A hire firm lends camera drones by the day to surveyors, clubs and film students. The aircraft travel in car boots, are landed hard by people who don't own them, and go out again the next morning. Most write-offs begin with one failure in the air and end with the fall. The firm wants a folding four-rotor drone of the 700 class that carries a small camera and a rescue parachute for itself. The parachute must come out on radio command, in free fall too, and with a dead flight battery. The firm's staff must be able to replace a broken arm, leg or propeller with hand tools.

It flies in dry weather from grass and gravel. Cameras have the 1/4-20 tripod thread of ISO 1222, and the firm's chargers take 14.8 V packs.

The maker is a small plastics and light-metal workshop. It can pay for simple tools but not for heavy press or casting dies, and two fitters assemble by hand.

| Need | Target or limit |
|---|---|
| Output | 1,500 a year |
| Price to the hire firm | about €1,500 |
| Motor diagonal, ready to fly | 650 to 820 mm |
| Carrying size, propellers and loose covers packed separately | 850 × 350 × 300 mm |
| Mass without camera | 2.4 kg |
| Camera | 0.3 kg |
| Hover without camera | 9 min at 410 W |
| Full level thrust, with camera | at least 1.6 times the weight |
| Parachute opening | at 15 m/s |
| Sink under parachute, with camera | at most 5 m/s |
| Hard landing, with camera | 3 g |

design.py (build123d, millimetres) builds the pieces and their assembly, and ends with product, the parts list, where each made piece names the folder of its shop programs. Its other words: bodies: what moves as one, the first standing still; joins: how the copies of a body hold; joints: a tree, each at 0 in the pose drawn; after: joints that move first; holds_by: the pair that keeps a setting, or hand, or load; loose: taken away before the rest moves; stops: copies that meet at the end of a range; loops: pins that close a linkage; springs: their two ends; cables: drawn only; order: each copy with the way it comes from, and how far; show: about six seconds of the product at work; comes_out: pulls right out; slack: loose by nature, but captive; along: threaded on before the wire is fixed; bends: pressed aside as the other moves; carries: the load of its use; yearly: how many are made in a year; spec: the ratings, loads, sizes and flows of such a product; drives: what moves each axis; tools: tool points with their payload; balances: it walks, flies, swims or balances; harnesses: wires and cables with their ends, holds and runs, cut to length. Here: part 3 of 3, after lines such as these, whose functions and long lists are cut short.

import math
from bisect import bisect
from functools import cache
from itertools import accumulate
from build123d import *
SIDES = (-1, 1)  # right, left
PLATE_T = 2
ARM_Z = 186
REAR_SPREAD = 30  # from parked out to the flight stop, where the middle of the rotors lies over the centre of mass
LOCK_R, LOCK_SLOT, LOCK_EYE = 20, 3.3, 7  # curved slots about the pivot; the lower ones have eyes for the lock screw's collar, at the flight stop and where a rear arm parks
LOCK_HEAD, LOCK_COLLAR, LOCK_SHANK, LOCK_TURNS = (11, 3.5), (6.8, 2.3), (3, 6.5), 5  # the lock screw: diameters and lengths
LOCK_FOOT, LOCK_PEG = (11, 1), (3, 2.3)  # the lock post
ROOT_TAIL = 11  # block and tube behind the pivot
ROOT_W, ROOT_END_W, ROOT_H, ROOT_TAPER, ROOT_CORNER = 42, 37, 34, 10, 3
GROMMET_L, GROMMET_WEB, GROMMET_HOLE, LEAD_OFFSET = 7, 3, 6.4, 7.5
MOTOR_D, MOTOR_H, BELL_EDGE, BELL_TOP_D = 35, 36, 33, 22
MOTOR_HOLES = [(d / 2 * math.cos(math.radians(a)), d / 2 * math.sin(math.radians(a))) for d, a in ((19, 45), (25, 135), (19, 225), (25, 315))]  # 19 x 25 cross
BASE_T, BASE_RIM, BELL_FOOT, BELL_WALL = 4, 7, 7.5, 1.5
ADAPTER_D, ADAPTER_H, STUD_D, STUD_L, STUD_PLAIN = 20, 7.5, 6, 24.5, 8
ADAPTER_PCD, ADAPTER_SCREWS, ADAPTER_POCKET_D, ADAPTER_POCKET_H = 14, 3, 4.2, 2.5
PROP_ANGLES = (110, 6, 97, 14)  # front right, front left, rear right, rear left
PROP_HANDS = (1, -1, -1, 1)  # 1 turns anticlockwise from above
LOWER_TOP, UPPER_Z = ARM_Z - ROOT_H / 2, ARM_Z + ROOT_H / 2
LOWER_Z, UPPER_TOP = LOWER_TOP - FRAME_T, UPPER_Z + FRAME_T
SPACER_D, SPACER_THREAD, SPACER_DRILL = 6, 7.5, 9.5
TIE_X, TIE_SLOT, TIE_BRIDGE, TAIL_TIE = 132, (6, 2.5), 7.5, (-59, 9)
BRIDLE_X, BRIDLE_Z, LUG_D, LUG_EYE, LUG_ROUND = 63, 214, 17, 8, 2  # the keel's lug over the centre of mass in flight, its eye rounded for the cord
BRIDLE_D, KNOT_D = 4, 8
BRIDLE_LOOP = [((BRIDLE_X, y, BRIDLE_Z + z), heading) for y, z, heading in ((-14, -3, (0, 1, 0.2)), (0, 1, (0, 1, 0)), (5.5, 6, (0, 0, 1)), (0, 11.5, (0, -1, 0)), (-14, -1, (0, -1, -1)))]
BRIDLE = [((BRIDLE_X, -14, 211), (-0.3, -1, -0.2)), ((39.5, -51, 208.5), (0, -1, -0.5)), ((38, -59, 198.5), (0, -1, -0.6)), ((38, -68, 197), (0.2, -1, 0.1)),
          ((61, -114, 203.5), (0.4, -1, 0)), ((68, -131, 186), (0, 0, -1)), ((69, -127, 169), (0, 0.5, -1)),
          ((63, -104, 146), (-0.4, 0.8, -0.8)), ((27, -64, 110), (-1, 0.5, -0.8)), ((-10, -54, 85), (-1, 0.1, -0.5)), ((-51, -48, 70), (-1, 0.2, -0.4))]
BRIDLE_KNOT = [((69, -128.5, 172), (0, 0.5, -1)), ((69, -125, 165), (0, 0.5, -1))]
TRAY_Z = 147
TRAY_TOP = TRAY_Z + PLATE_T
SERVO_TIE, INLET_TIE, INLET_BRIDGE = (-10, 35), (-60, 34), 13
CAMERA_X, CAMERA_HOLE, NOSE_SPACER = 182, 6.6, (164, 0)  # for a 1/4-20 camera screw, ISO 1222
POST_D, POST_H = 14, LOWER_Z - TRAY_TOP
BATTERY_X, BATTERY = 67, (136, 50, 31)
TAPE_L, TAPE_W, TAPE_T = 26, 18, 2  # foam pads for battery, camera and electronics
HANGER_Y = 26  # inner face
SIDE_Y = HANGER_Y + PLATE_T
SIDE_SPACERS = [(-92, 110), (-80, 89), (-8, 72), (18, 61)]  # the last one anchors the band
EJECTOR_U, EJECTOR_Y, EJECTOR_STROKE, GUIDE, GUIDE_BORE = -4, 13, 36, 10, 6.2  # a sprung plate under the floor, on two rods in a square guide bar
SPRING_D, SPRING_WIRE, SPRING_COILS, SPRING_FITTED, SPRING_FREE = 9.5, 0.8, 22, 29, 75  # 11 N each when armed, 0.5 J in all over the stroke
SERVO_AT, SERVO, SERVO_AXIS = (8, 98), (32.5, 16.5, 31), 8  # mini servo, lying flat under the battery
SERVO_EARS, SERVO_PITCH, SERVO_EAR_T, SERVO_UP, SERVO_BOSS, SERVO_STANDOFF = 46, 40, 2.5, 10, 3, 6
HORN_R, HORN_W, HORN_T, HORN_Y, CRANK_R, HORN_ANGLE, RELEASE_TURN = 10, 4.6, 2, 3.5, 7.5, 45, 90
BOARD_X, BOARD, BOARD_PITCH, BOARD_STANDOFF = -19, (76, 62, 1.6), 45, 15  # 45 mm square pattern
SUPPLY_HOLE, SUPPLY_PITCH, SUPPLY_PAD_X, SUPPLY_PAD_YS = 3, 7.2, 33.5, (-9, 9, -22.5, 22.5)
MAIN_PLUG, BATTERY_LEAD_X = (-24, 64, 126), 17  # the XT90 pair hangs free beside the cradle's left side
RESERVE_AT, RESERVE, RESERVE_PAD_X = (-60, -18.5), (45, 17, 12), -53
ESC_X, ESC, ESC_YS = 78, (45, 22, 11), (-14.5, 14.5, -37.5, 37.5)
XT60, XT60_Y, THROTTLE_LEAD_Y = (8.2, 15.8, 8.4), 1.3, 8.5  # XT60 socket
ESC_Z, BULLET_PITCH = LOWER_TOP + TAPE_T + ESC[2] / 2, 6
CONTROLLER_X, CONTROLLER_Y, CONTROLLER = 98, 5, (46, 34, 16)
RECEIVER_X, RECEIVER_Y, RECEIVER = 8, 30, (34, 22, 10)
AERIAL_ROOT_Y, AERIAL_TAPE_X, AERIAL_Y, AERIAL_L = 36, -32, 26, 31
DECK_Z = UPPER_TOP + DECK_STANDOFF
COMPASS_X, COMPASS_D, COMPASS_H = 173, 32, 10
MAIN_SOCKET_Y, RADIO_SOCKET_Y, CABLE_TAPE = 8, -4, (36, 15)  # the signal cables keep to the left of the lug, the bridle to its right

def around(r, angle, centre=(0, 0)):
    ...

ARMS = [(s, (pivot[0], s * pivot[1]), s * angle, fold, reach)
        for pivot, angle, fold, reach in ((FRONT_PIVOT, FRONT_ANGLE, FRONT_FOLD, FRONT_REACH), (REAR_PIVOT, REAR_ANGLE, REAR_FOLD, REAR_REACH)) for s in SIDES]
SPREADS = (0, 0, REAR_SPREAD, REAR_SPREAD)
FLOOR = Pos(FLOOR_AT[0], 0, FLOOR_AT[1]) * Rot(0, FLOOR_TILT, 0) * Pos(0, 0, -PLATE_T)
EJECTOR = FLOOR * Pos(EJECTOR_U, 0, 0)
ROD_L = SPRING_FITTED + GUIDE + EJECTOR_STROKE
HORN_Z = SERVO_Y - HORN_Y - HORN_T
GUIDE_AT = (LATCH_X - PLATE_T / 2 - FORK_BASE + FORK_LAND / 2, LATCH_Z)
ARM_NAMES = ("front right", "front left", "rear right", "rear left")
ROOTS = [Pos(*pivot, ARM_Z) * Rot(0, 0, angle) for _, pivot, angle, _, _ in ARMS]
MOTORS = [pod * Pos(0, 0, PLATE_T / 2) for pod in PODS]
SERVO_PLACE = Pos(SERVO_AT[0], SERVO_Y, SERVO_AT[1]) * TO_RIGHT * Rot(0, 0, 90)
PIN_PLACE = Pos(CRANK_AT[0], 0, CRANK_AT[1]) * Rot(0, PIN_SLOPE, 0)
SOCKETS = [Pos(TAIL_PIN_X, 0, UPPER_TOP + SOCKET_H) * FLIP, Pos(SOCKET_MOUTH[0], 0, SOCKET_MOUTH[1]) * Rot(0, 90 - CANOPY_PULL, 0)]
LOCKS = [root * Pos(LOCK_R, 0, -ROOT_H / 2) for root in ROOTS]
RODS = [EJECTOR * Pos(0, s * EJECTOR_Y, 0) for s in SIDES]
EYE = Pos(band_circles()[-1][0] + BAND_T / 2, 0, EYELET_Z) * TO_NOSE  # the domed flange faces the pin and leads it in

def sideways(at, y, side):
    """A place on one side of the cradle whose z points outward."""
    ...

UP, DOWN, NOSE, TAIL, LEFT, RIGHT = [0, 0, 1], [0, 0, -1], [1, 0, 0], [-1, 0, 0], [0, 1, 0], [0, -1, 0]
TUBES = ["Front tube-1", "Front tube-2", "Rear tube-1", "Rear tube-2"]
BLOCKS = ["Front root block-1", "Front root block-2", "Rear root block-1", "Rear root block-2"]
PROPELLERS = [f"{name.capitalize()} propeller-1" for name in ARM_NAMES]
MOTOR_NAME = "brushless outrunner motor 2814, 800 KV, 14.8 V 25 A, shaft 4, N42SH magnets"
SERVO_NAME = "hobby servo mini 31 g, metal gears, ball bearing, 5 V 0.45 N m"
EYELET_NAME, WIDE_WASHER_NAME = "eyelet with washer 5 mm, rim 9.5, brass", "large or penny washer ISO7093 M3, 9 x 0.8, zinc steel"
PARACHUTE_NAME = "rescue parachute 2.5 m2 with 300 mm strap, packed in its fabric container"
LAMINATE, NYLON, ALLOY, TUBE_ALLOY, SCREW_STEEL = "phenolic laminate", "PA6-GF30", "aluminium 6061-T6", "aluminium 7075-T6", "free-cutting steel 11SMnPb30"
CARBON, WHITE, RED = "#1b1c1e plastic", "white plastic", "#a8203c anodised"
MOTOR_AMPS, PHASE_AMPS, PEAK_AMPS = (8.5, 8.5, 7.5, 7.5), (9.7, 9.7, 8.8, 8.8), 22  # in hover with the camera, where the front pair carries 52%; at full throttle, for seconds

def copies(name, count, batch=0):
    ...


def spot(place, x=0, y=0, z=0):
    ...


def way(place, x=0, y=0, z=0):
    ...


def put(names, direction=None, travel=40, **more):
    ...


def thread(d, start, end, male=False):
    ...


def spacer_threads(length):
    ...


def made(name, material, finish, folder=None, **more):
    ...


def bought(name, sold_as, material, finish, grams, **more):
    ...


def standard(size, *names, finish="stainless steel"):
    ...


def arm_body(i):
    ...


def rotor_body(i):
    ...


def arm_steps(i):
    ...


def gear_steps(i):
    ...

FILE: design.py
def cradle_steps():
    def closed(k, out):
        return [put(copies("Cradle washer", 2, k), out), put(copies("Cradle screw", 4, k) + copies("Tilt screw", 2, k), out)]
    return [
        put("Hanger plate-1"), put(copies("Hanger bar", 2) + copies("Hanger spacer", 3), LEFT), put(copies("Hanger screw", 3), RIGHT),
        put("Right cradle side-1", RIGHT), put(copies("Cradle spacer", 4) + ["Ejector guide-1"], LEFT, 70), *closed(0, RIGHT),
        {"group": "band", "steps": [put("Retaining band-1"), put(["Eyelet-1", "Eyelet washer-1"], NOSE, 10)]},
        {"group": "latch", "steps": [put("Latch plate-1"), put("Latch fork-1", TAIL), put(copies("Fork screw", 2), NOSE),
                                     put("@band", DOWN), put("Release pin-1", way(PIN_PLACE, 1))]}, put("@latch", LEFT, 70),
        put("Hanger plate-2", LEFT), put(copies("Hanger screw", 3, 1), LEFT), put("Servo horn-1", LEFT), put("Pin keeper-1", LEFT),
        {"group": "servo side", "steps": [put("Left cradle side-1"), put(["Servo case-1", "Servo output-1"], UP), put(copies("Servo spacer", 2), UP),
                                          put(copies("Servo screw", 2), LEFT), put(copies("Servo nut", 2), RIGHT)]},
        put("@servo side", LEFT), *closed(1, LEFT), put("Horn screw-1", RIGHT),
        put("Cradle floor-1", path=[[3 * v for v in DROP], [0, 100, 0]]),
        put(copies("Ejector spring", 2), DROP), put(copies("Ejector rod", 2), LIFT, 80), put(copies("Stop washer", 2), LIFT), put(copies("Stop screw", 2), LIFT),
        put("Pusher-1", LEFT, 80), put(copies("Pusher screw", 2), DROP, 12),
        put("Battery tray-1", UP), put(copies("Tray screw", 4), UP), put(copies("Grip pad", 4), DOWN, 20), put("Grip pad-5", NOSE, 20)]


def motor_harness(i):
    """Three phase leads from the motor through the tube and the fold to the speed controller's bullet sockets."""
    side, y, root = ARMS[i][0], ESC_YS[i], ROOTS[i]
    aside, mouth = side * LEAD_OFFSET, GROMMET_WEB / 2 - ROOT_TAIL
    turn = [spot(root, -20, side * 13, -2), [165, y, ARM_Z - 6]] if i < 2 else [spot(root, -20, side * 13, -1), spot(root, -20, side * 25, -4), [152, y, ARM_Z - 9]]
    return {"name": f"{ARM_NAMES[i].capitalize()} motor leads", "after": f"@{ARM_NAMES[i]} arm",
            "ends": {"motor": {"on": f"Motor base-{i + 1}", "by": "lead", "at": spot(MOTORS[i], MOTOR_D / 2, 0, BASE_T), "out": way(MOTORS[i], 1), "row": way(MOTORS[i], y=1), "pitch": 3},
                     "esc": {"on": f"Speed controller-{i + 1}", "by": "bullet", "at": [ESC_X + ESC[0] / 2, y, ESC_Z], "out": NOSE, "row": LEFT, "pitch": BULLET_PITCH, "amps": 30}},
            "holds": {"root": {"by": f"Root grommet-{i + 1}", "at": spot(root, mouth, aside), "along": way(root, -1)},
                      "tie": {"tie": "Lower plate-1", "at": [TIE_X, y, LOWER_TOP + 4], "along": TAIL}},
            "runs": [["motor", LEADS["tube"][i // 2], spot(root, ARMS[i][4] - 60, aside / 2), spot(root, 2 * LOCK_R, aside), "root", LEADS["fold"][i // 2], *turn, "tie", LEADS["bullet"], "esc"]],
            "wires": [[f"M{i + 1}{phase}", f"motor.{k + 1}", f"esc.{k + 1}", f"AWG16 {colour} silicone", PHASE_AMPS[i]] for k, (phase, colour) in enumerate(zip("UVW", ("red", "black", "blue")))]}


def supply_harness(i):
    y = ESC_YS[i]
    return {"name": f"{ARM_NAMES[i].capitalize()} controller supply", "after": "Speed controller-4",
            "ends": {"board": {"board": "Power board-1", "ref": f"J{i + 2}", "out": DOWN},
                     "esc": {"on": f"Speed controller-{i + 1}", "by": "XT60", "at": [ESC_X - ESC[0] / 2, y - math.copysign(XT60_Y, y), ESC_Z], "out": TAIL, "row": RIGHT if y > 0 else LEFT,
                             "keyed": "all four carry the same voltage behind like fuses"}},
            "runs": [["board", LEADS["supply"][i // 2], [24, (y + SUPPLY_PAD_YS[i]) / 2, ESC_Z - 3], "esc"]],
            "wires": [[f"VMOT{i + 1}", "board.1", "esc.2", "AWG14 red silicone", MOTOR_AMPS[i]], ["GND", "board.2", "esc.1", "AWG14 black silicone", MOTOR_AMPS[i]]]}


def throttle_harness(i):
    y = ESC_YS[i]
    return {"name": f"{ARM_NAMES[i].capitalize()} throttle lead", "after": "Speed controller-4",
            "ends": {"board": {"board": "Power board-1", "ref": f"J{i + 6}", "keyed": "each lead and its socket are numbered"},
                     "esc": {"on": f"Speed controller-{i + 1}", "by": "lead", "at": [ESC_X - ESC[0] / 2, y + math.copysign(THROTTLE_LEAD_Y, y), ESC_Z], "out": TAIL, "row": UP, "pitch": 1.3}},
            "runs": [{"via": ["board", LEADS["throttle"][i // 2], [22, 0.4 * y + math.copysign(10, y), ARM_Z + 11], [42, 0.9 * y + math.copysign(8, y), ARM_Z], "esc"], "cover": "twisted"}],
            "wires": [[f"PWM{i + 1}", "board.1", "esc.1", "AWG26 white", 0.01], ["GND", "board.2", "esc.2", "AWG26 black", 0.01]]}


def signal_wires(start, end, nets):
    return [[net, f"{start}.{k + 1}", f"{end}.{k + 1}", f"AWG28 {colour}", amps] for k, (net, colour, amps) in enumerate(nets)]

def controller_socket(end, y, pins):
    return {"on": "Flight controller-1", "by": f"JST GH {pins}", "at": [CONTROLLER_X + end * CONTROLLER[0] / 2, CONTROLLER_Y + y, UPPER_TOP + TAPE_T + CONTROLLER[2] / 2], "out": [end, 0, 0], "row": LEFT}


DROP, LIFT = way(FLOOR, z=-1), way(FLOOR, z=1)
BAND_SWING, PACK_OFF, CANOPY_OFF = 110, 100, 200
UNLOCKED, UNSCREWED = 360 * LOCK_TURNS, 360 * math.ceil((LOCK_COLLAR[1] + LOCK_SHANK[1]) / 0.5)
FOLD_RANGES = [[-spread, abs(arm[3])] for arm, spread in zip(ARMS, SPREADS)]  # from the flight stop to folded
BRIDLE_BODIES = 4 * ["frame"] + 3 * ["rear right arm"] + 3 * ["frame"] + ["pack"]  # the bridle goes out with the arm; its spare length lies in the pack
STOWED = [hand * ((arm[2] - angle + 90) % 180 - 90) for arm, angle, hand in zip(ARMS, PROP_ANGLES, PROP_HANDS)]  # turns that lay the blades along their arms
LEADS = {"tube": (193, 445), "fold": (78, 70), "bullet": 19, "supply": (37, 40), "throttle": (75, 90), "inlet": (82, 58), "battery": 52, "reserve": 31,
         "main": (80, 40), "radio": 34, "aerial": (27, 32), "compass": 45, "servo": (85, 65, 50)}  # free lengths

product = {
    "name": "Rescue quadcopter, 700 class, with parachute",
    "yearly": 1500,
    "pieces": {
        **made("Lower plate", LAMINATE, CARBON), **made("Upper plate", LAMINATE, CARBON), **made("Compass deck", LAMINATE, CARBON), **made("Battery tray", LAMINATE, CARBON),
        **made("Motor seat", LAMINATE, CARBON), **made("Hanger plate", LAMINATE, CARBON), **made("Cradle floor", LAMINATE, CARBON), **made("Latch plate", LAMINATE, CARBON),
        **made("Right cradle side", LAMINATE, CARBON), **made("Left cradle side", LAMINATE, CARBON), **made("Pusher", LAMINATE, CARBON),
        **made("Front tube", TUBE_ALLOY, "black anodised"), **made("Rear tube", TUBE_ALLOY, "black anodised"),
        **made("Leg", TUBE_ALLOY, "black anodised"), **made("Skid", TUBE_ALLOY, "black anodised"),
        **made("Front root block", NYLON, "#cfd1d6 plastic"), **made("Rear root block", NYLON, "#cfd1d6 plastic"), **made("Root cap", NYLON, "#cfd1d6 plastic"),
        **made("Pod half", NYLON, WHITE), **made("Tee half", NYLON, WHITE), **made("Leg mount", NYLON, WHITE), **made("Leg collar", NYLON, "black plastic"),
        **made("Front right propeller", NYLON, "#ff4a18 plastic", "anticlockwise_propeller"), **made("Front left propeller", NYLON, "#ff4a18 plastic", "clockwise_propeller"),
        **made("Rear right propeller", NYLON, "#58a832 plastic", "clockwise_propeller"), **made("Rear left propeller", NYLON, "#58a832 plastic", "anticlockwise_propeller"),
        **made("Canopy", "ABS", WHITE), **made("Side cover", "ABS", WHITE),
        **made("Root grommet", "rubber EPDM", "black rubber"), **made("Skid cap", "rubber EPDM", "black rubber"), **made("Canopy socket", "rubber NBR", "black rubber"),
        **made("Frame spacer", ALLOY, "black anodised", threads=spacer_threads(ROOT_H)),
        **made("Hanger spacer", ALLOY, "black anodised", threads=spacer_threads(2 * HANGER_Y)),
        **made("Cradle spacer", ALLOY, "black anodised", threads=spacer_threads(2 * SIDE_Y)),
        **made("Nose spacer", ALLOY, "black anodised", threads=spacer_threads(POST_H)), **made("Ejector rod", ALLOY, RED, threads=spacer_threads(ROD_L)),
        **made("Ejector guide", "acetal (POM)", "black plastic"), **made("Ejector spring", "stainless steel 304", "stainless steel"),
        **made("Lock post", ALLOY, "black anodised", threads=[thread(3, (0, 0, LOCK_FOOT[1]), (0, 0, SPACER_THREAD))]), **made("Keel", ALLOY, "black anodised"),
        **made("Lock screw", SCREW_STEEL, "blackened steel", threads=[thread(3, (0, 0, LOCK_COLLAR[1] + LOCK_SHANK[1]), (0, 0, LOCK_COLLAR[1] + 1.1), True)]),
        **made("Canopy pin", ALLOY, "black anodised"), **made("Hanger bar", ALLOY, "black anodised"), **made("Prop washer", ALLOY, "black anodised"),
        **made("Prop adapter", ALLOY, "black anodised", threads=[thread(6, (0, 0, ADAPTER_H + STUD_L), (0, 0, ADAPTER_H + STUD_PLAIN), True)]),
        **made("Thumb nut", ALLOY, RED), **made("Latch fork", ALLOY, RED), **made("Tray post", ALLOY, "black anodised"), **made("Leg brace", ALLOY, "black anodised"),
        **made("Release pin", "stainless steel 304", "stainless steel"), **made("Canopy tongue", "stainless steel 304", "stainless steel"),
        **made("Retaining band", "fabric", "black fabric"),
        **made("Power board", "FR4", "black"),
        **bought("Motor base", MOTOR_NAME, "aluminium", "black anodised", 12, threads=[thread(3, (*p, 0), (*p, BASE_T)) for p in MOTOR_HOLES]),
        **bought("Motor stator", MOTOR_NAME, "silicon steel", "#5d7a2c paint", 27), **bought("Motor winding", MOTOR_NAME, "copper", "copper", 20),
        **bought("Motor bearing", MOTOR_NAME, "steel", "steel", 1), **bought("Motor magnets", MOTOR_NAME, "neodymium", "nickel", 14), **bought("Motor shaft", MOTOR_NAME, "steel", "steel", 4),
        **bought("Motor bell", MOTOR_NAME, "aluminium and steel", "black anodised", 21,
                 threads=[thread(2, (*p, MOTOR_H), (*p, MOTOR_H - BASE_T)) for p in [around(ADAPTER_PCD / 2, k * 360 / ADAPTER_SCREWS) for k in range(ADAPTER_SCREWS)]]),
        **bought("Servo case", SERVO_NAME, "nylon", "black plastic", 29), **bought("Servo horn", SERVO_NAME, "acetal", WHITE, 0.6),
        **bought("Servo output", SERVO_NAME, "brass", "brass", 1.4, threads=[thread(2, (0, 0, HORN_Z), (0, 0, HORN_Z - 5))]),
        **bought("Pin keeper", "push-on keeper clip for a 2 mm pushrod", "nylon", WHITE, 0.1),
        **bought("Parachute", PARACHUTE_NAME, "fabric", "#a3141a fabric", 119), **bought("Parachute strap", PARACHUTE_NAME, "fabric", "black fabric", 1),
        **bought("Eyelet", EYELET_NAME, "brass", "brass", 0.16), **bought("Eyelet washer", EYELET_NAME, "brass", "brass", 0.05),
        **bought("Battery", "lithium polymer pack 4S 14.8 V 5000 mAh 25 C, with XT90 lead", "lithium polymer cells", "#202124 plastic", 480),
        **bought("Reserve battery", "lithium polymer pack 2S 7.4 V 300 mAh, with protection and balancing board and JST XA lead", "lithium polymer cells", "#a8621c plastic", 17),
        **bought("Battery strap", "hook-and-loop battery strap 21 x 250", "fabric", "#9db41e fabric", 5),
        **bought("Rear strap", "hook-and-loop strap 21 x 250", "fabric", "black fabric", 5),
        **bought("Speed controller", "brushless speed controller 30 A, 2-4S, opto, sleeved, XT60 and 3.5 mm bullet sockets", "circuit board", "#26324a plastic", 22),
        **bought("Flight controller", "cased multirotor flight controller with gyroscopes, accelerometers and barometer, 5 V 1.5 W", "ABS", "dark grey plastic", 27),
        **bought("Receiver", "2.4 GHz radio receiver, 8 channels, serial output and one servo output, 5 V 0.3 W", "ABS", "black plastic", 10),
        **bought("Compass", "satellite receiver and compass module, 5 V 0.3 W, with lead", "ABS", "light grey plastic", 14),
        **bought("Foam pad", "double-sided adhesive foam pad 26 x 18 x 2", "foam", "grey foam", 0.2),
        **bought("Grip pad", "non-slip foam pad 26 x 18 x 2, adhesive on one side", "foam", "grey foam", 0.2),
        **bought("Canopy grommet", "rubber grommet for a 5 mm hole, 5 x 3, 1.5 mm panel", "rubber", "white rubber", 0.19, flexible=True),
        **bought("Standoff", "aluminium round spacer M3 x 15, threaded, outside 6", "aluminium", "plain aluminium", 0.9, threads=[thread(3, (0, 0, 0), (0, 0, BOARD_STANDOFF))]),
        **bought("Servo spacer", "aluminium round spacer M3 x 6, plain, outside 6", "aluminium", "plain aluminium", 0.3),
        **bought("Cradle washer", WIDE_WASHER_NAME, "steel", "zinc steel", 0.35), **bought("Keel washer", WIDE_WASHER_NAME, "steel", "zinc steel", 0.35),
        **bought("Stop washer", WIDE_WASHER_NAME, "steel", "zinc steel", 0.35),
        # Screws in tapped metal and in plain nuts are set with thread locker; the lock screws and those under the thumb nuts have a nylon locking patch instead; all are listed plain
        **standard("ISO7380 M3x6", "Motor screw", "Board screw", "Stop screw"), **standard("ISO7380 M3x30", "Post screw"), **standard("DIN137 M3", "Wave washer"),
        **standard("ISO7380 M3x8", "Lower screw", "Upper screw", "Deck screw", "Tray screw", "Hanger screw", "Cradle screw", "Fork screw", "Nose screw", "Pusher screw"),
        **standard("ISO7380 M3x10", "Gear screw", "Tilt screw", "Tongue screw", "Keel screw"), **standard("ISO7380 M3x12", "Gear stud screw"), **standard("ISO7380 M3x16", "Servo screw"),
        **standard("ISO4762 M2.5x10", "Pod screw"), **standard("ISO4762 M2.5x10", "Tee screw", finish="blackened steel"), **standard("ISO4032 M2.5", "Pod nut"),
        **standard("ISO4032 M2.5", "Tee nut", finish="blackened steel"), **standard("ISO4762 M2x8", "Adapter screw"), **standard("ISO4762 M2x6", "Horn screw"),
        **standard("ISO4762 M3x30", "Cross screw", finish="blackened steel"), **standard("ISO10511 M3", "Cross nut", "Gear nut", "Servo nut", "Tongue nut"),
        **standard("ISO7040 M6", "Prop nut", finish="blackened steel"),
    },
    "bodies": {
        "frame": ["Lower plate-1"],
        **{f"{name} arm": arm_body(i) for i, name in enumerate(ARM_NAMES)},
        **{f"{name} rotor": rotor_body(i) for i, name in enumerate(ARM_NAMES)},
        **{f"{name} lock": [f"Lock screw-{i + 1}"] for i, name in enumerate(ARM_NAMES)},
        "canopy": ["Canopy-1", "Canopy grommet-1", "Canopy socket-2"],
        "canopy pin": ["Canopy pin-1"],
        "band": ["Retaining band-1", "Eyelet-1", "Eyelet washer-1"],
        "ejector": ["Pusher-1", *copies("Ejector rod", 2), *copies("Pusher screw", 2), *copies("Stop washer", 2), *copies("Stop screw", 2)],
        "pack": ["Parachute-1", "Parachute strap-1"],
        "horn": ["Servo output-1", "Servo horn-1", "Horn screw-1"],
        "pin": ["Release pin-1", "Pin keeper-1"],
    },
    "joins": [
        *[[f"Root grommet-{i + 1}", TUBES[i], "press"] for i in range(4)],
        *[[f"Lock post-{i + 1}", moulding, "press"] for i in range(4) for moulding in (BLOCKS[i], f"Root cap-{i + 1}")],
        *[[f"Leg mount-{i + 1}", f"Leg-{i + 1}", "press"] for i in range(2)],
        *[[cap, f"Skid-{i + 1}", "press"] for i in range(2) for cap in copies("Skid cap", 2, i)],
        *[[f"Foam pad-{i + 1}", part, "glue"] for i in range(4) for part in ("Lower plate-1", f"Speed controller-{i + 1}")],
        *[[f"Foam pad-{k}", part, "glue"] for k, parts in ((5, ("Upper plate-1", "Flight controller-1")), (6, ("Upper plate-1", "Receiver-1")), (7, ("Compass deck-1", "Compass-1")),
                                                          (8, ("Upper plate-1", "Reserve battery-1"))) for part in parts],
        *[[pad, "Battery tray-1", "glue"] for pad in copies("Grip pad", 4)], ["Grip pad-5", "Hanger bar-2", "glue"],
        ["Canopy socket-1", "Upper plate-1", "glue"], ["Canopy socket-2", "Canopy-1", "glue"],
        ["Cradle floor-1", "Right cradle side-1", "glue"], ["Cradle floor-1", "Left cradle side-1", "glue"],
        *[[strap, part, "tie"] for strap in ("Battery strap-1", "Rear strap-1") for part in ("Battery tray-1", "Battery-1")],  # drawn tight and closed by hook and loop
        ["Eyelet-1", "Retaining band-1", "crimp"],
        ["Pin keeper-1", "Release pin-1", "clamp"],
    ],
    "joints": [
        # Pin and tongue are barbed and stick in rubber sockets until a hand pulls them out
        {"name": "canopy pin", "type": "slide", "on": "frame", "moves": "canopy pin", "at": spot(SOCKETS[0]), "axis": UP, "range": [0, CANOPY_OFF], "loose": True},
        {"name": "canopy", "type": "slide", "on": "frame", "moves": "canopy", "at": spot(SOCKETS[1]), "axis": way(SOCKETS[1], z=1), "range": [0, CANOPY_OFF], "loose": True,
         "after": {"canopy pin": CANOPY_OFF}},
        # An arm can't fold until its lock screw is backed out of the eye; tightened again, the collar's end clamps the folded arm.
        # It flies with all four arms locked at their open stops. The rear pair stands parked, part folded, and opens with the canopy on.
        *[{"name": f"{name} lock", "type": "screw", "on": f"{name} arm", "moves": f"{name} lock", "at": spot(LOCKS[i]), "axis": DOWN, "pitch": 0.5, "range": [0, UNSCREWED], "comes_out": True}
          for i, name in enumerate(ARM_NAMES)],
        *[{"name": f"{name} fold", "type": "hinge", "on": "frame", "moves": f"{name} arm", "at": spot(ROOTS[i]), "axis": [0, 0, math.copysign(1, ARMS[i][0] * ARMS[i][3])],
           "range": FOLD_RANGES[i], "holds_by": [f"Lock screw-{i + 1}", "Lower plate-1"],
           "after": {"canopy pin": CANOPY_OFF, "canopy": CANOPY_OFF, f"{name} lock": UNLOCKED}} for i, name in enumerate(ARM_NAMES)],
        *[{"name": f"{name} rotor", "type": "hinge", "on": f"{name} arm", "moves": f"{name} rotor", "at": spot(MOTORS[i]), "axis": [0, 0, PROP_HANDS[i]]} for i, name in enumerate(ARM_NAMES)],
        {"name": "release", "type": "hinge", "on": "frame", "moves": "horn", "at": spot(SERVO_PLACE, z=SERVO_UP), "axis": RIGHT, "range": [0, RELEASE_TURN]},
        {"name": "pin hook", "type": "hinge", "on": "horn", "moves": "pin", "at": spot(PIN_PLACE, y=HORN_Y + HORN_T / 2), "axis": RIGHT},
        {"name": "band", "type": "hinge", "on": "frame", "moves": "band", "at": spot(sideways(SIDE_SPACERS[-1], 0, 1)), "axis": RIGHT, "slack": True,
         "after": {"release": RELEASE_TURN}},
        # The springs throw the pack down and aft at 2.6 m/s, so that it leaves the aircraft in free fall too.
        {"name": "ejector", "type": "slide", "on": "frame", "moves": "ejector", "at": spot(EJECTOR, z=SPRING_FITTED + GUIDE / 2), "axis": DROP, "range": [0, EJECTOR_STROKE],
         "after": {"release": RELEASE_TURN, "band": BAND_SWING}},
        {"name": "pack drop", "type": "slide", "on": "ejector", "moves": "pack", "at": spot(EJECTOR, z=-PLATE_T), "axis": DROP, "range": [0, PACK_OFF], "loose": True,
         "after": {"release": RELEASE_TURN, "band": BAND_SWING}},
    ],
    "springs": [{"copy": f"Ejector spring-{k + 1}", "from": ["frame", spot(rod, z=SPRING_FITTED)], "to": ["ejector", spot(rod)]} for k, rod in enumerate(RODS)],
    "bends": [["Canopy grommet-1", "Canopy pin-1"], ["Retaining band-1", "Parachute-1"], ["Retaining band-1", "Latch fork-1"]],
    "stops": [*[{"joint": f"{name} fold", "at": end, "between": [f"Lock post-{i + 1}", "Upper plate-1"]} for i, name in enumerate(ARM_NAMES) for end in FOLD_RANGES[i]],
              {"joint": "ejector", "at": 0, "between": ["Pusher-1", "Cradle floor-1"]}, {"joint": "ejector", "at": EJECTOR_STROKE, "between": ["Stop washer-1", "Ejector guide-1"]}],
    "loops": [{"between": ["pin", "frame"], "type": "slot", "at": [GUIDE_AT[0], 0, GUIDE_AT[1]], "axis": RIGHT, "along": way(PIN_PLACE, 1)}],
    # At 9,700 rpm a propeller takes 0.24 N m and gives 15 N. Level thrust is twice the weight, 1.8 times with the camera.
    "drives": [
        *[{"joint": f"{name} rotor", "by": [f"Motor base-{i + 1}", f"Motor bell-{i + 1}"], "rated": 0.17, "peak": 0.29, "speed": 58000} for i, name in enumerate(ARM_NAMES)],
        {"joint": "release", "by": ["Servo case-1", "Servo output-1"], "rated": 0.15, "peak": 0.45, "speed": 400},
    ],
    "tools": [{"on": "Battery tray-1", "at": [CAMERA_X, 0, TRAY_Z - TAPE_T], "payload_kg": 0.3}],  # a camera screwed or strapped under the tray's nose
    "balances": True,
    # Rails. VBAT: the 4S pack, 14.8 V, 32 A in hover with the camera and 88 A for seconds, through AWG10 and the XT90 pair, which is the main disconnect.
    # VMOT1 to VMOT4: each behind its own 25 A fuse (F1 to F4), through AWG14 and an XT60 to a 30 A controller (supply J2 to J5, throttle J6 to J9).
    # +5V: fuse F5 and converter U1, 1.3 A, for flight controller (J10) and compass.
    # +5V_RESCUE: converter U2, 2.5 A, for receiver (J12) and servo (J11). Diodes feed it from VBAT (F6) or from the 2S reserve (J13, F7), whichever is higher.
    # The servo has a receiver channel of its own, so the release works without the flight pack, U1 or the flight controller.
    # SW1 turns U2 off for storage. Switched on before the XT90 is plugged, the lamp proves the reserve, and the latch is armed with the motors dead.
    # The pack has no protection board: the flight controller reads it on VSENSE and lands at 14 V, and it is charged off the aircraft on a balancing charger.
    # Stop: the radio's kill or release switch makes the flight controller cut all four throttles; the release channel follows half a second later.
    # The bridle pulls the canopy off its pin as the parachute opens; the aircraft then hangs level from the keel's lug.
    "cables": [{"d": d, "finish": "white fabric", "through": [[body, list(at), list(heading)] for (at, heading), body in zip(cord, bodies)]}
               for cord, d, bodies in ((BRIDLE, BRIDLE_D, BRIDLE_BODIES), (BRIDLE_LOOP, BRIDLE_D, len(BRIDLE_LOOP) * ["frame"]), (BRIDLE_KNOT, KNOT_D, len(BRIDLE_KNOT) * ["rear right arm"]))],
    "harnesses": [
        *[harness(i) for harness in (supply_harness, throttle_harness, motor_harness) for i in range(4)],
        {"name": "Flight controller cable", "after": "Flight controller-1",
         "ends": {"board": {"board": "Power board-1", "ref": "J10"}, "fc": controller_socket(-1, MAIN_SOCKET_Y, 8)},
         "holds": {"tape": {"by": "tape", "on": "Upper plate-1", "at": [*CABLE_TAPE, UPPER_TOP + 1.8], "along": NOSE}},
         "runs": [["board", LEADS["main"][0], [0, 4, UPPER_TOP + 5], "tape", LEADS["main"][1], "fc"]],
         "wires": signal_wires("board", "fc", [("+5V", "red", 0.4), ("PWM1", "white", 0.01), ("PWM2", "yellow", 0.01), ("PWM3", "green", 0.01), ("PWM4", "blue", 0.01),
                                               ("SBUS", "orange", 0.01), ("VSENSE", "grey", 0.01), ("GND", "black", 0.4)])},
        {"name": "Receiver cable", "after": "Flight controller-1",
         "ends": {"rx": {"on": "Receiver-1", "by": "JST GH 4", "at": [RECEIVER_X - RECEIVER[0] / 2, RECEIVER_Y + RADIO_SOCKET_Y, UPPER_TOP + TAPE_T + RECEIVER[2] / 2], "out": TAIL, "row": LEFT},
                  "board": {"board": "Power board-1", "ref": "J12"}},
         "runs": [["rx", LEADS["radio"], "board"]],
         "wires": signal_wires("rx", "board", [("+5V_RESCUE", "red", 0.06), ("RELEASE", "orange", 0.01), ("SBUS", "white", 0.01), ("GND", "black", 0.06)])},
        {"name": "Receiver aerial", "after": "Receiver-1",
         "ends": {"rx": {"on": "Receiver-1", "by": "lead", "at": [RECEIVER_X - RECEIVER[0] / 2, AERIAL_ROOT_Y, UPPER_TOP + TAPE_T + 3], "out": TAIL},
                  "tip": {"by": "open", "at": [AERIAL_TAPE_X - AERIAL_L, AERIAL_Y, UPPER_TOP + 3], "out": NOSE}},
         "holds": {"tape": {"by": "tape", "on": "Upper plate-1", "at": [AERIAL_TAPE_X, AERIAL_Y, UPPER_TOP + 0.7], "along": TAIL}},
         "runs": [["rx", LEADS["aerial"][0], "tape", LEADS["aerial"][1], "tip"]],
         "cables": [{"kind": "coax 1.13", "d": 1.13, "from": "rx", "to": "tip"}]},
        {"name": "Compass lead", "after": "Compass-1",
         "ends": {"gps": {"on": "Compass-1", "by": "lead", "at": [*around(COMPASS_D / 2, 155, (COMPASS_X, 0)), DECK_Z + PLATE_T + TAPE_T + 3], "out": TAIL, "row": LEFT, "pitch": 0.8},
                  "fc": controller_socket(1, 0, 6)},
         "runs": [["gps", LEADS["compass"], [140, 7, DECK_Z + 6], "fc"]],
         "wires": signal_wires("gps", "fc", [("+5V", "red", 0.06), ("RX>TX", "yellow", 0.01), ("TX>RX", "green", 0.01), ("SCL", "blue", 0.01), ("SDA", "white", 0.01), ("GND", "black", 0.06)])},
        {"name": "Servo lead", "after": "@cradle",
         "ends": {"servo": {"on": "Servo case-1", "by": "lead", "at": spot(SERVO_PLACE, 0, SERVO_AXIS, SERVO_UP - SERVO[2] + 4), "out": TAIL, "row": UP, "pitch": 1.2},
                  "board": {"board": "Power board-1", "ref": "J11", "out": TAIL}},
         "holds": {"tie": {"tie": "Battery tray-1", "at": [*SERVO_TIE, TRAY_TOP + 1.6], "along": TAIL},
                   "tail": {"tie": "Lower plate-1", "at": [*TAIL_TIE, LOWER_Z - 1.6], "along": TAIL}},
         "runs": [["servo", LEADS["servo"][0], [-8, 38, 110], [5, 43, 138], [6, 40, 152], "tie", LEADS["servo"][1], [-36, 23, 151], "tail", LEADS["servo"][2], [-75, 9, 177], "board"]],
         "wires": [["RELEASE", "servo.1", "board.1", "AWG26 orange", 0.01], ["+5V_RESCUE", "servo.2", "board.2", "AWG26 red", 1], ["GND", "servo.3", "board.3", "AWG26 brown", 1]]},
        {"name": "Reserve lead", "after": "@top",
         "ends": {"pack": {"on": "Reserve battery-1", "by": "lead", "out": LEFT, "row": UP, "pitch": 1.5,
                           "at": [RESERVE_AT[0] - RESERVE[0] / 2 + 7, RESERVE_AT[1] + RESERVE[1] / 2, UPPER_Z - TAPE_T - RESERVE[2] / 2]},
                  "board": {"board": "Power board-1", "ref": "J13", "out": TAIL}},
         "runs": [["pack", LEADS["reserve"], [-76, 2, 193], "board"]],
         "wires": [["RESERVE", "pack.1", "board.1", "AWG24 red silicone", 1], ["GND", "pack.2", "board.2", "AWG24 black silicone", 1]]},
        {"name": "Inlet lead", "after": "Power board-1",
         "ends": {"board": {"board": "Power board-1", "ref": "J1", "out": DOWN},
                  "plug": {"by": "XT90", "at": list(MAIN_PLUG), "out": TAIL, "row": UP, "mates": "Battery lead.plug"}},
         "holds": {"tie": {"tie": "Battery tray-1", "at": [*INLET_TIE, TRAY_TOP + 5.4], "along": LEFT, "after": "@cradle"}},
         "runs": [["board", LEADS["inlet"][0], [-21, 5, 162], [-48, 14, 157], "tie", LEADS["inlet"][1], [-62, 57, 142], "plug"]],
         "wires": [["VBAT", "board.1", "plug.2", "AWG10 red silicone", sum(MOTOR_AMPS)], ["GND", "board.2", "plug.1", "AWG10 black silicone", sum(MOTOR_AMPS)]]},
        {"name": "Battery lead", "after": "Battery strap-1",
         "ends": {"pack": {"on": "Battery-1", "by": "lead", "at": [BATTERY_LEAD_X, BATTERY[1] / 2, MAIN_PLUG[2]], "out": LEFT, "row": UP, "pitch": 6},
                  "plug": {"by": "XT90", "at": list(MAIN_PLUG), "out": NOSE, "row": UP, "mates": "Inlet lead.plug"}},
         "runs": [["pack", LEADS["battery"], "plug"]],  # not tied: it comes out with the pack
         "wires": [["GND", "pack.1", "plug.1", "AWG10 black silicone", sum(MOTOR_AMPS)], ["VBAT", "pack.2", "plug.2", "AWG10 red silicone", sum(MOTOR_AMPS)]]},
    ],
    "order": [
        put("Lower plate-1"), put(copies("Frame spacer", 8) + copies("Standoff", 4) + ["Keel-1"], UP), put(copies("Keel washer", 2), DOWN),
        put(copies("Lower screw", 12) + copies("Keel screw", 2), DOWN),
        *gear_steps(0), *gear_steps(1), put(copies("Leg brace", 2), DOWN, 170), put(copies("Gear screw", 6) + copies("Gear stud screw", 2), UP, 60),
        put(copies("Gear nut", 2), path=[[0, 0, -7], [-40, 0, 0], [0, 0, -170]]),
        *[put(f"{name}-{k + 1}", path=[[0, 0, -7.2], [0, 30 * s, 0]]) for name in ("Wave washer", "Thumb nut") for k, s in enumerate(SIDES)],
        put(copies("Tray post", 4) + ["Nose spacer-1"], DOWN), put(copies("Post screw", 4) + ["Nose screw-1"], UP, 70),
        put("Power board-1", UP), put(copies("Board screw", 4), UP), put(copies("Foam pad", 4), UP), put(copies("Speed controller", 4), UP),
        *[step for i in range(4) for step in arm_steps(i)], put(copies("Side cover", 2), UP),
        {"group": "top", "steps": [put("Upper plate-1"), put(copies("Standoff", 7)[4:] + ["Canopy socket-1", "Canopy tongue-1"], UP),
                                   put(copies("Tongue screw", 2), UP), put(copies("Deck screw", 3) + copies("Tongue nut", 2) + ["Foam pad-8"], DOWN), put("Reserve battery-1", DOWN)]},
        put("@top", UP, 60), put(copies("Upper screw", 10), UP),
        put("Compass deck-1", UP), put(copies("Deck screw", 3, 1) + copies("Foam pad", 7)[4:], UP), put(["Flight controller-1", "Receiver-1"], UP), put("Compass-1", UP),
        {"group": "cradle", "steps": cradle_steps()}, put("@cradle", DOWN, 160), put(copies("Wave washer", 6)[2:], DOWN, 14), put(copies("Thumb nut", 6)[2:] + ["Nose screw-2"], DOWN, 14),
        put("Battery-1", path=[[0, 0, -2], [45, 0, 0], [0, 0, -150]]), put(["Battery strap-1", "Rear strap-1"], in_place="wound"),
        # The pack goes in under the slack band, whose tail is then drawn tight until the pusher lies on the floor.
        put(["Parachute-1", "Parachute strap-1"], RIGHT, 110),
        {"group": "hood", "steps": [put("Canopy-1"), put("Canopy grommet-1", UP), put("Canopy socket-2", way(SOCKETS[1], z=-1), 120)]},
        put("@hood", way(SOCKETS[1], z=1), CANOPY_OFF), put("Canopy pin-1", UP),
        put(PROPELLERS, UP), put(copies("Prop washer", 4), UP), put(copies("Prop nut", 4), UP),
    ],
    "show": [
        {"move": {f"{name} lock": UNLOCKED for name in ARM_NAMES[2:]}, "seconds": 0.2},
        {"move": {f"{name} fold": -REAR_SPREAD for name in ARM_NAMES[2:]}, "seconds": 0.6},
        {"move": {f"{name} lock": 0 for name in ARM_NAMES[2:]}, "seconds": 0.2},
        {"move": {f"{name} rotor": 1080 + turn for name, turn in zip(ARM_NAMES, STOWED)}, "seconds": 2},
        {"move": {"release": RELEASE_TURN}, "seconds": 0.3},
        {"move": {"band": BAND_SWING}, "seconds": 0.3},
        {"move": {"ejector": EJECTOR_STROKE}, "seconds": 0.2},
        {"move": {"pack drop": PACK_OFF}, "seconds": 0.5},
        {"move": {"pack drop": 0, "ejector": 0}, "seconds": 0.5},
        {"move": {"band": 0}, "seconds": 0.3},
        {"move": {"release": 0, "canopy pin": CANOPY_OFF}, "seconds": 0.3},
        {"move": {"canopy": CANOPY_OFF}, "seconds": 0.5},
        {"move": {f"{name} lock": UNLOCKED for name in ARM_NAMES}, "seconds": 0.3},
        {"move": {f"{name} fold": abs(arm[3]) for name, arm in zip(ARM_NAMES, ARMS)}, "seconds": 1.2},
    ],
    "carries": [{"on": ["Battery tray-1"], "newtons": 35}],  # pack, cradle and camera in a landing at 3 g
    "spec": {"grams": 2400, "volts": 14.8, "watts": 410, "run_hours": 0.15,
             "loads": [*[{"on": f"Motor seat-{i + 1}", "newtons": 15, "way": UP, "at": spot(MOTORS[i])} for i in (0, 2)],  # full thrust; the left arms mirror these
                       {"on": "Keel-1", "newtons": 450, "way": UP, "at": [BRIDLE_X, 0, BRIDLE_Z + LUG_EYE / 2]},  # the parachute opens at 15 m/s
                       {"on": "Latch fork-1", "newtons": 20, "way": DOWN, "at": spot(EYE)}]},
}
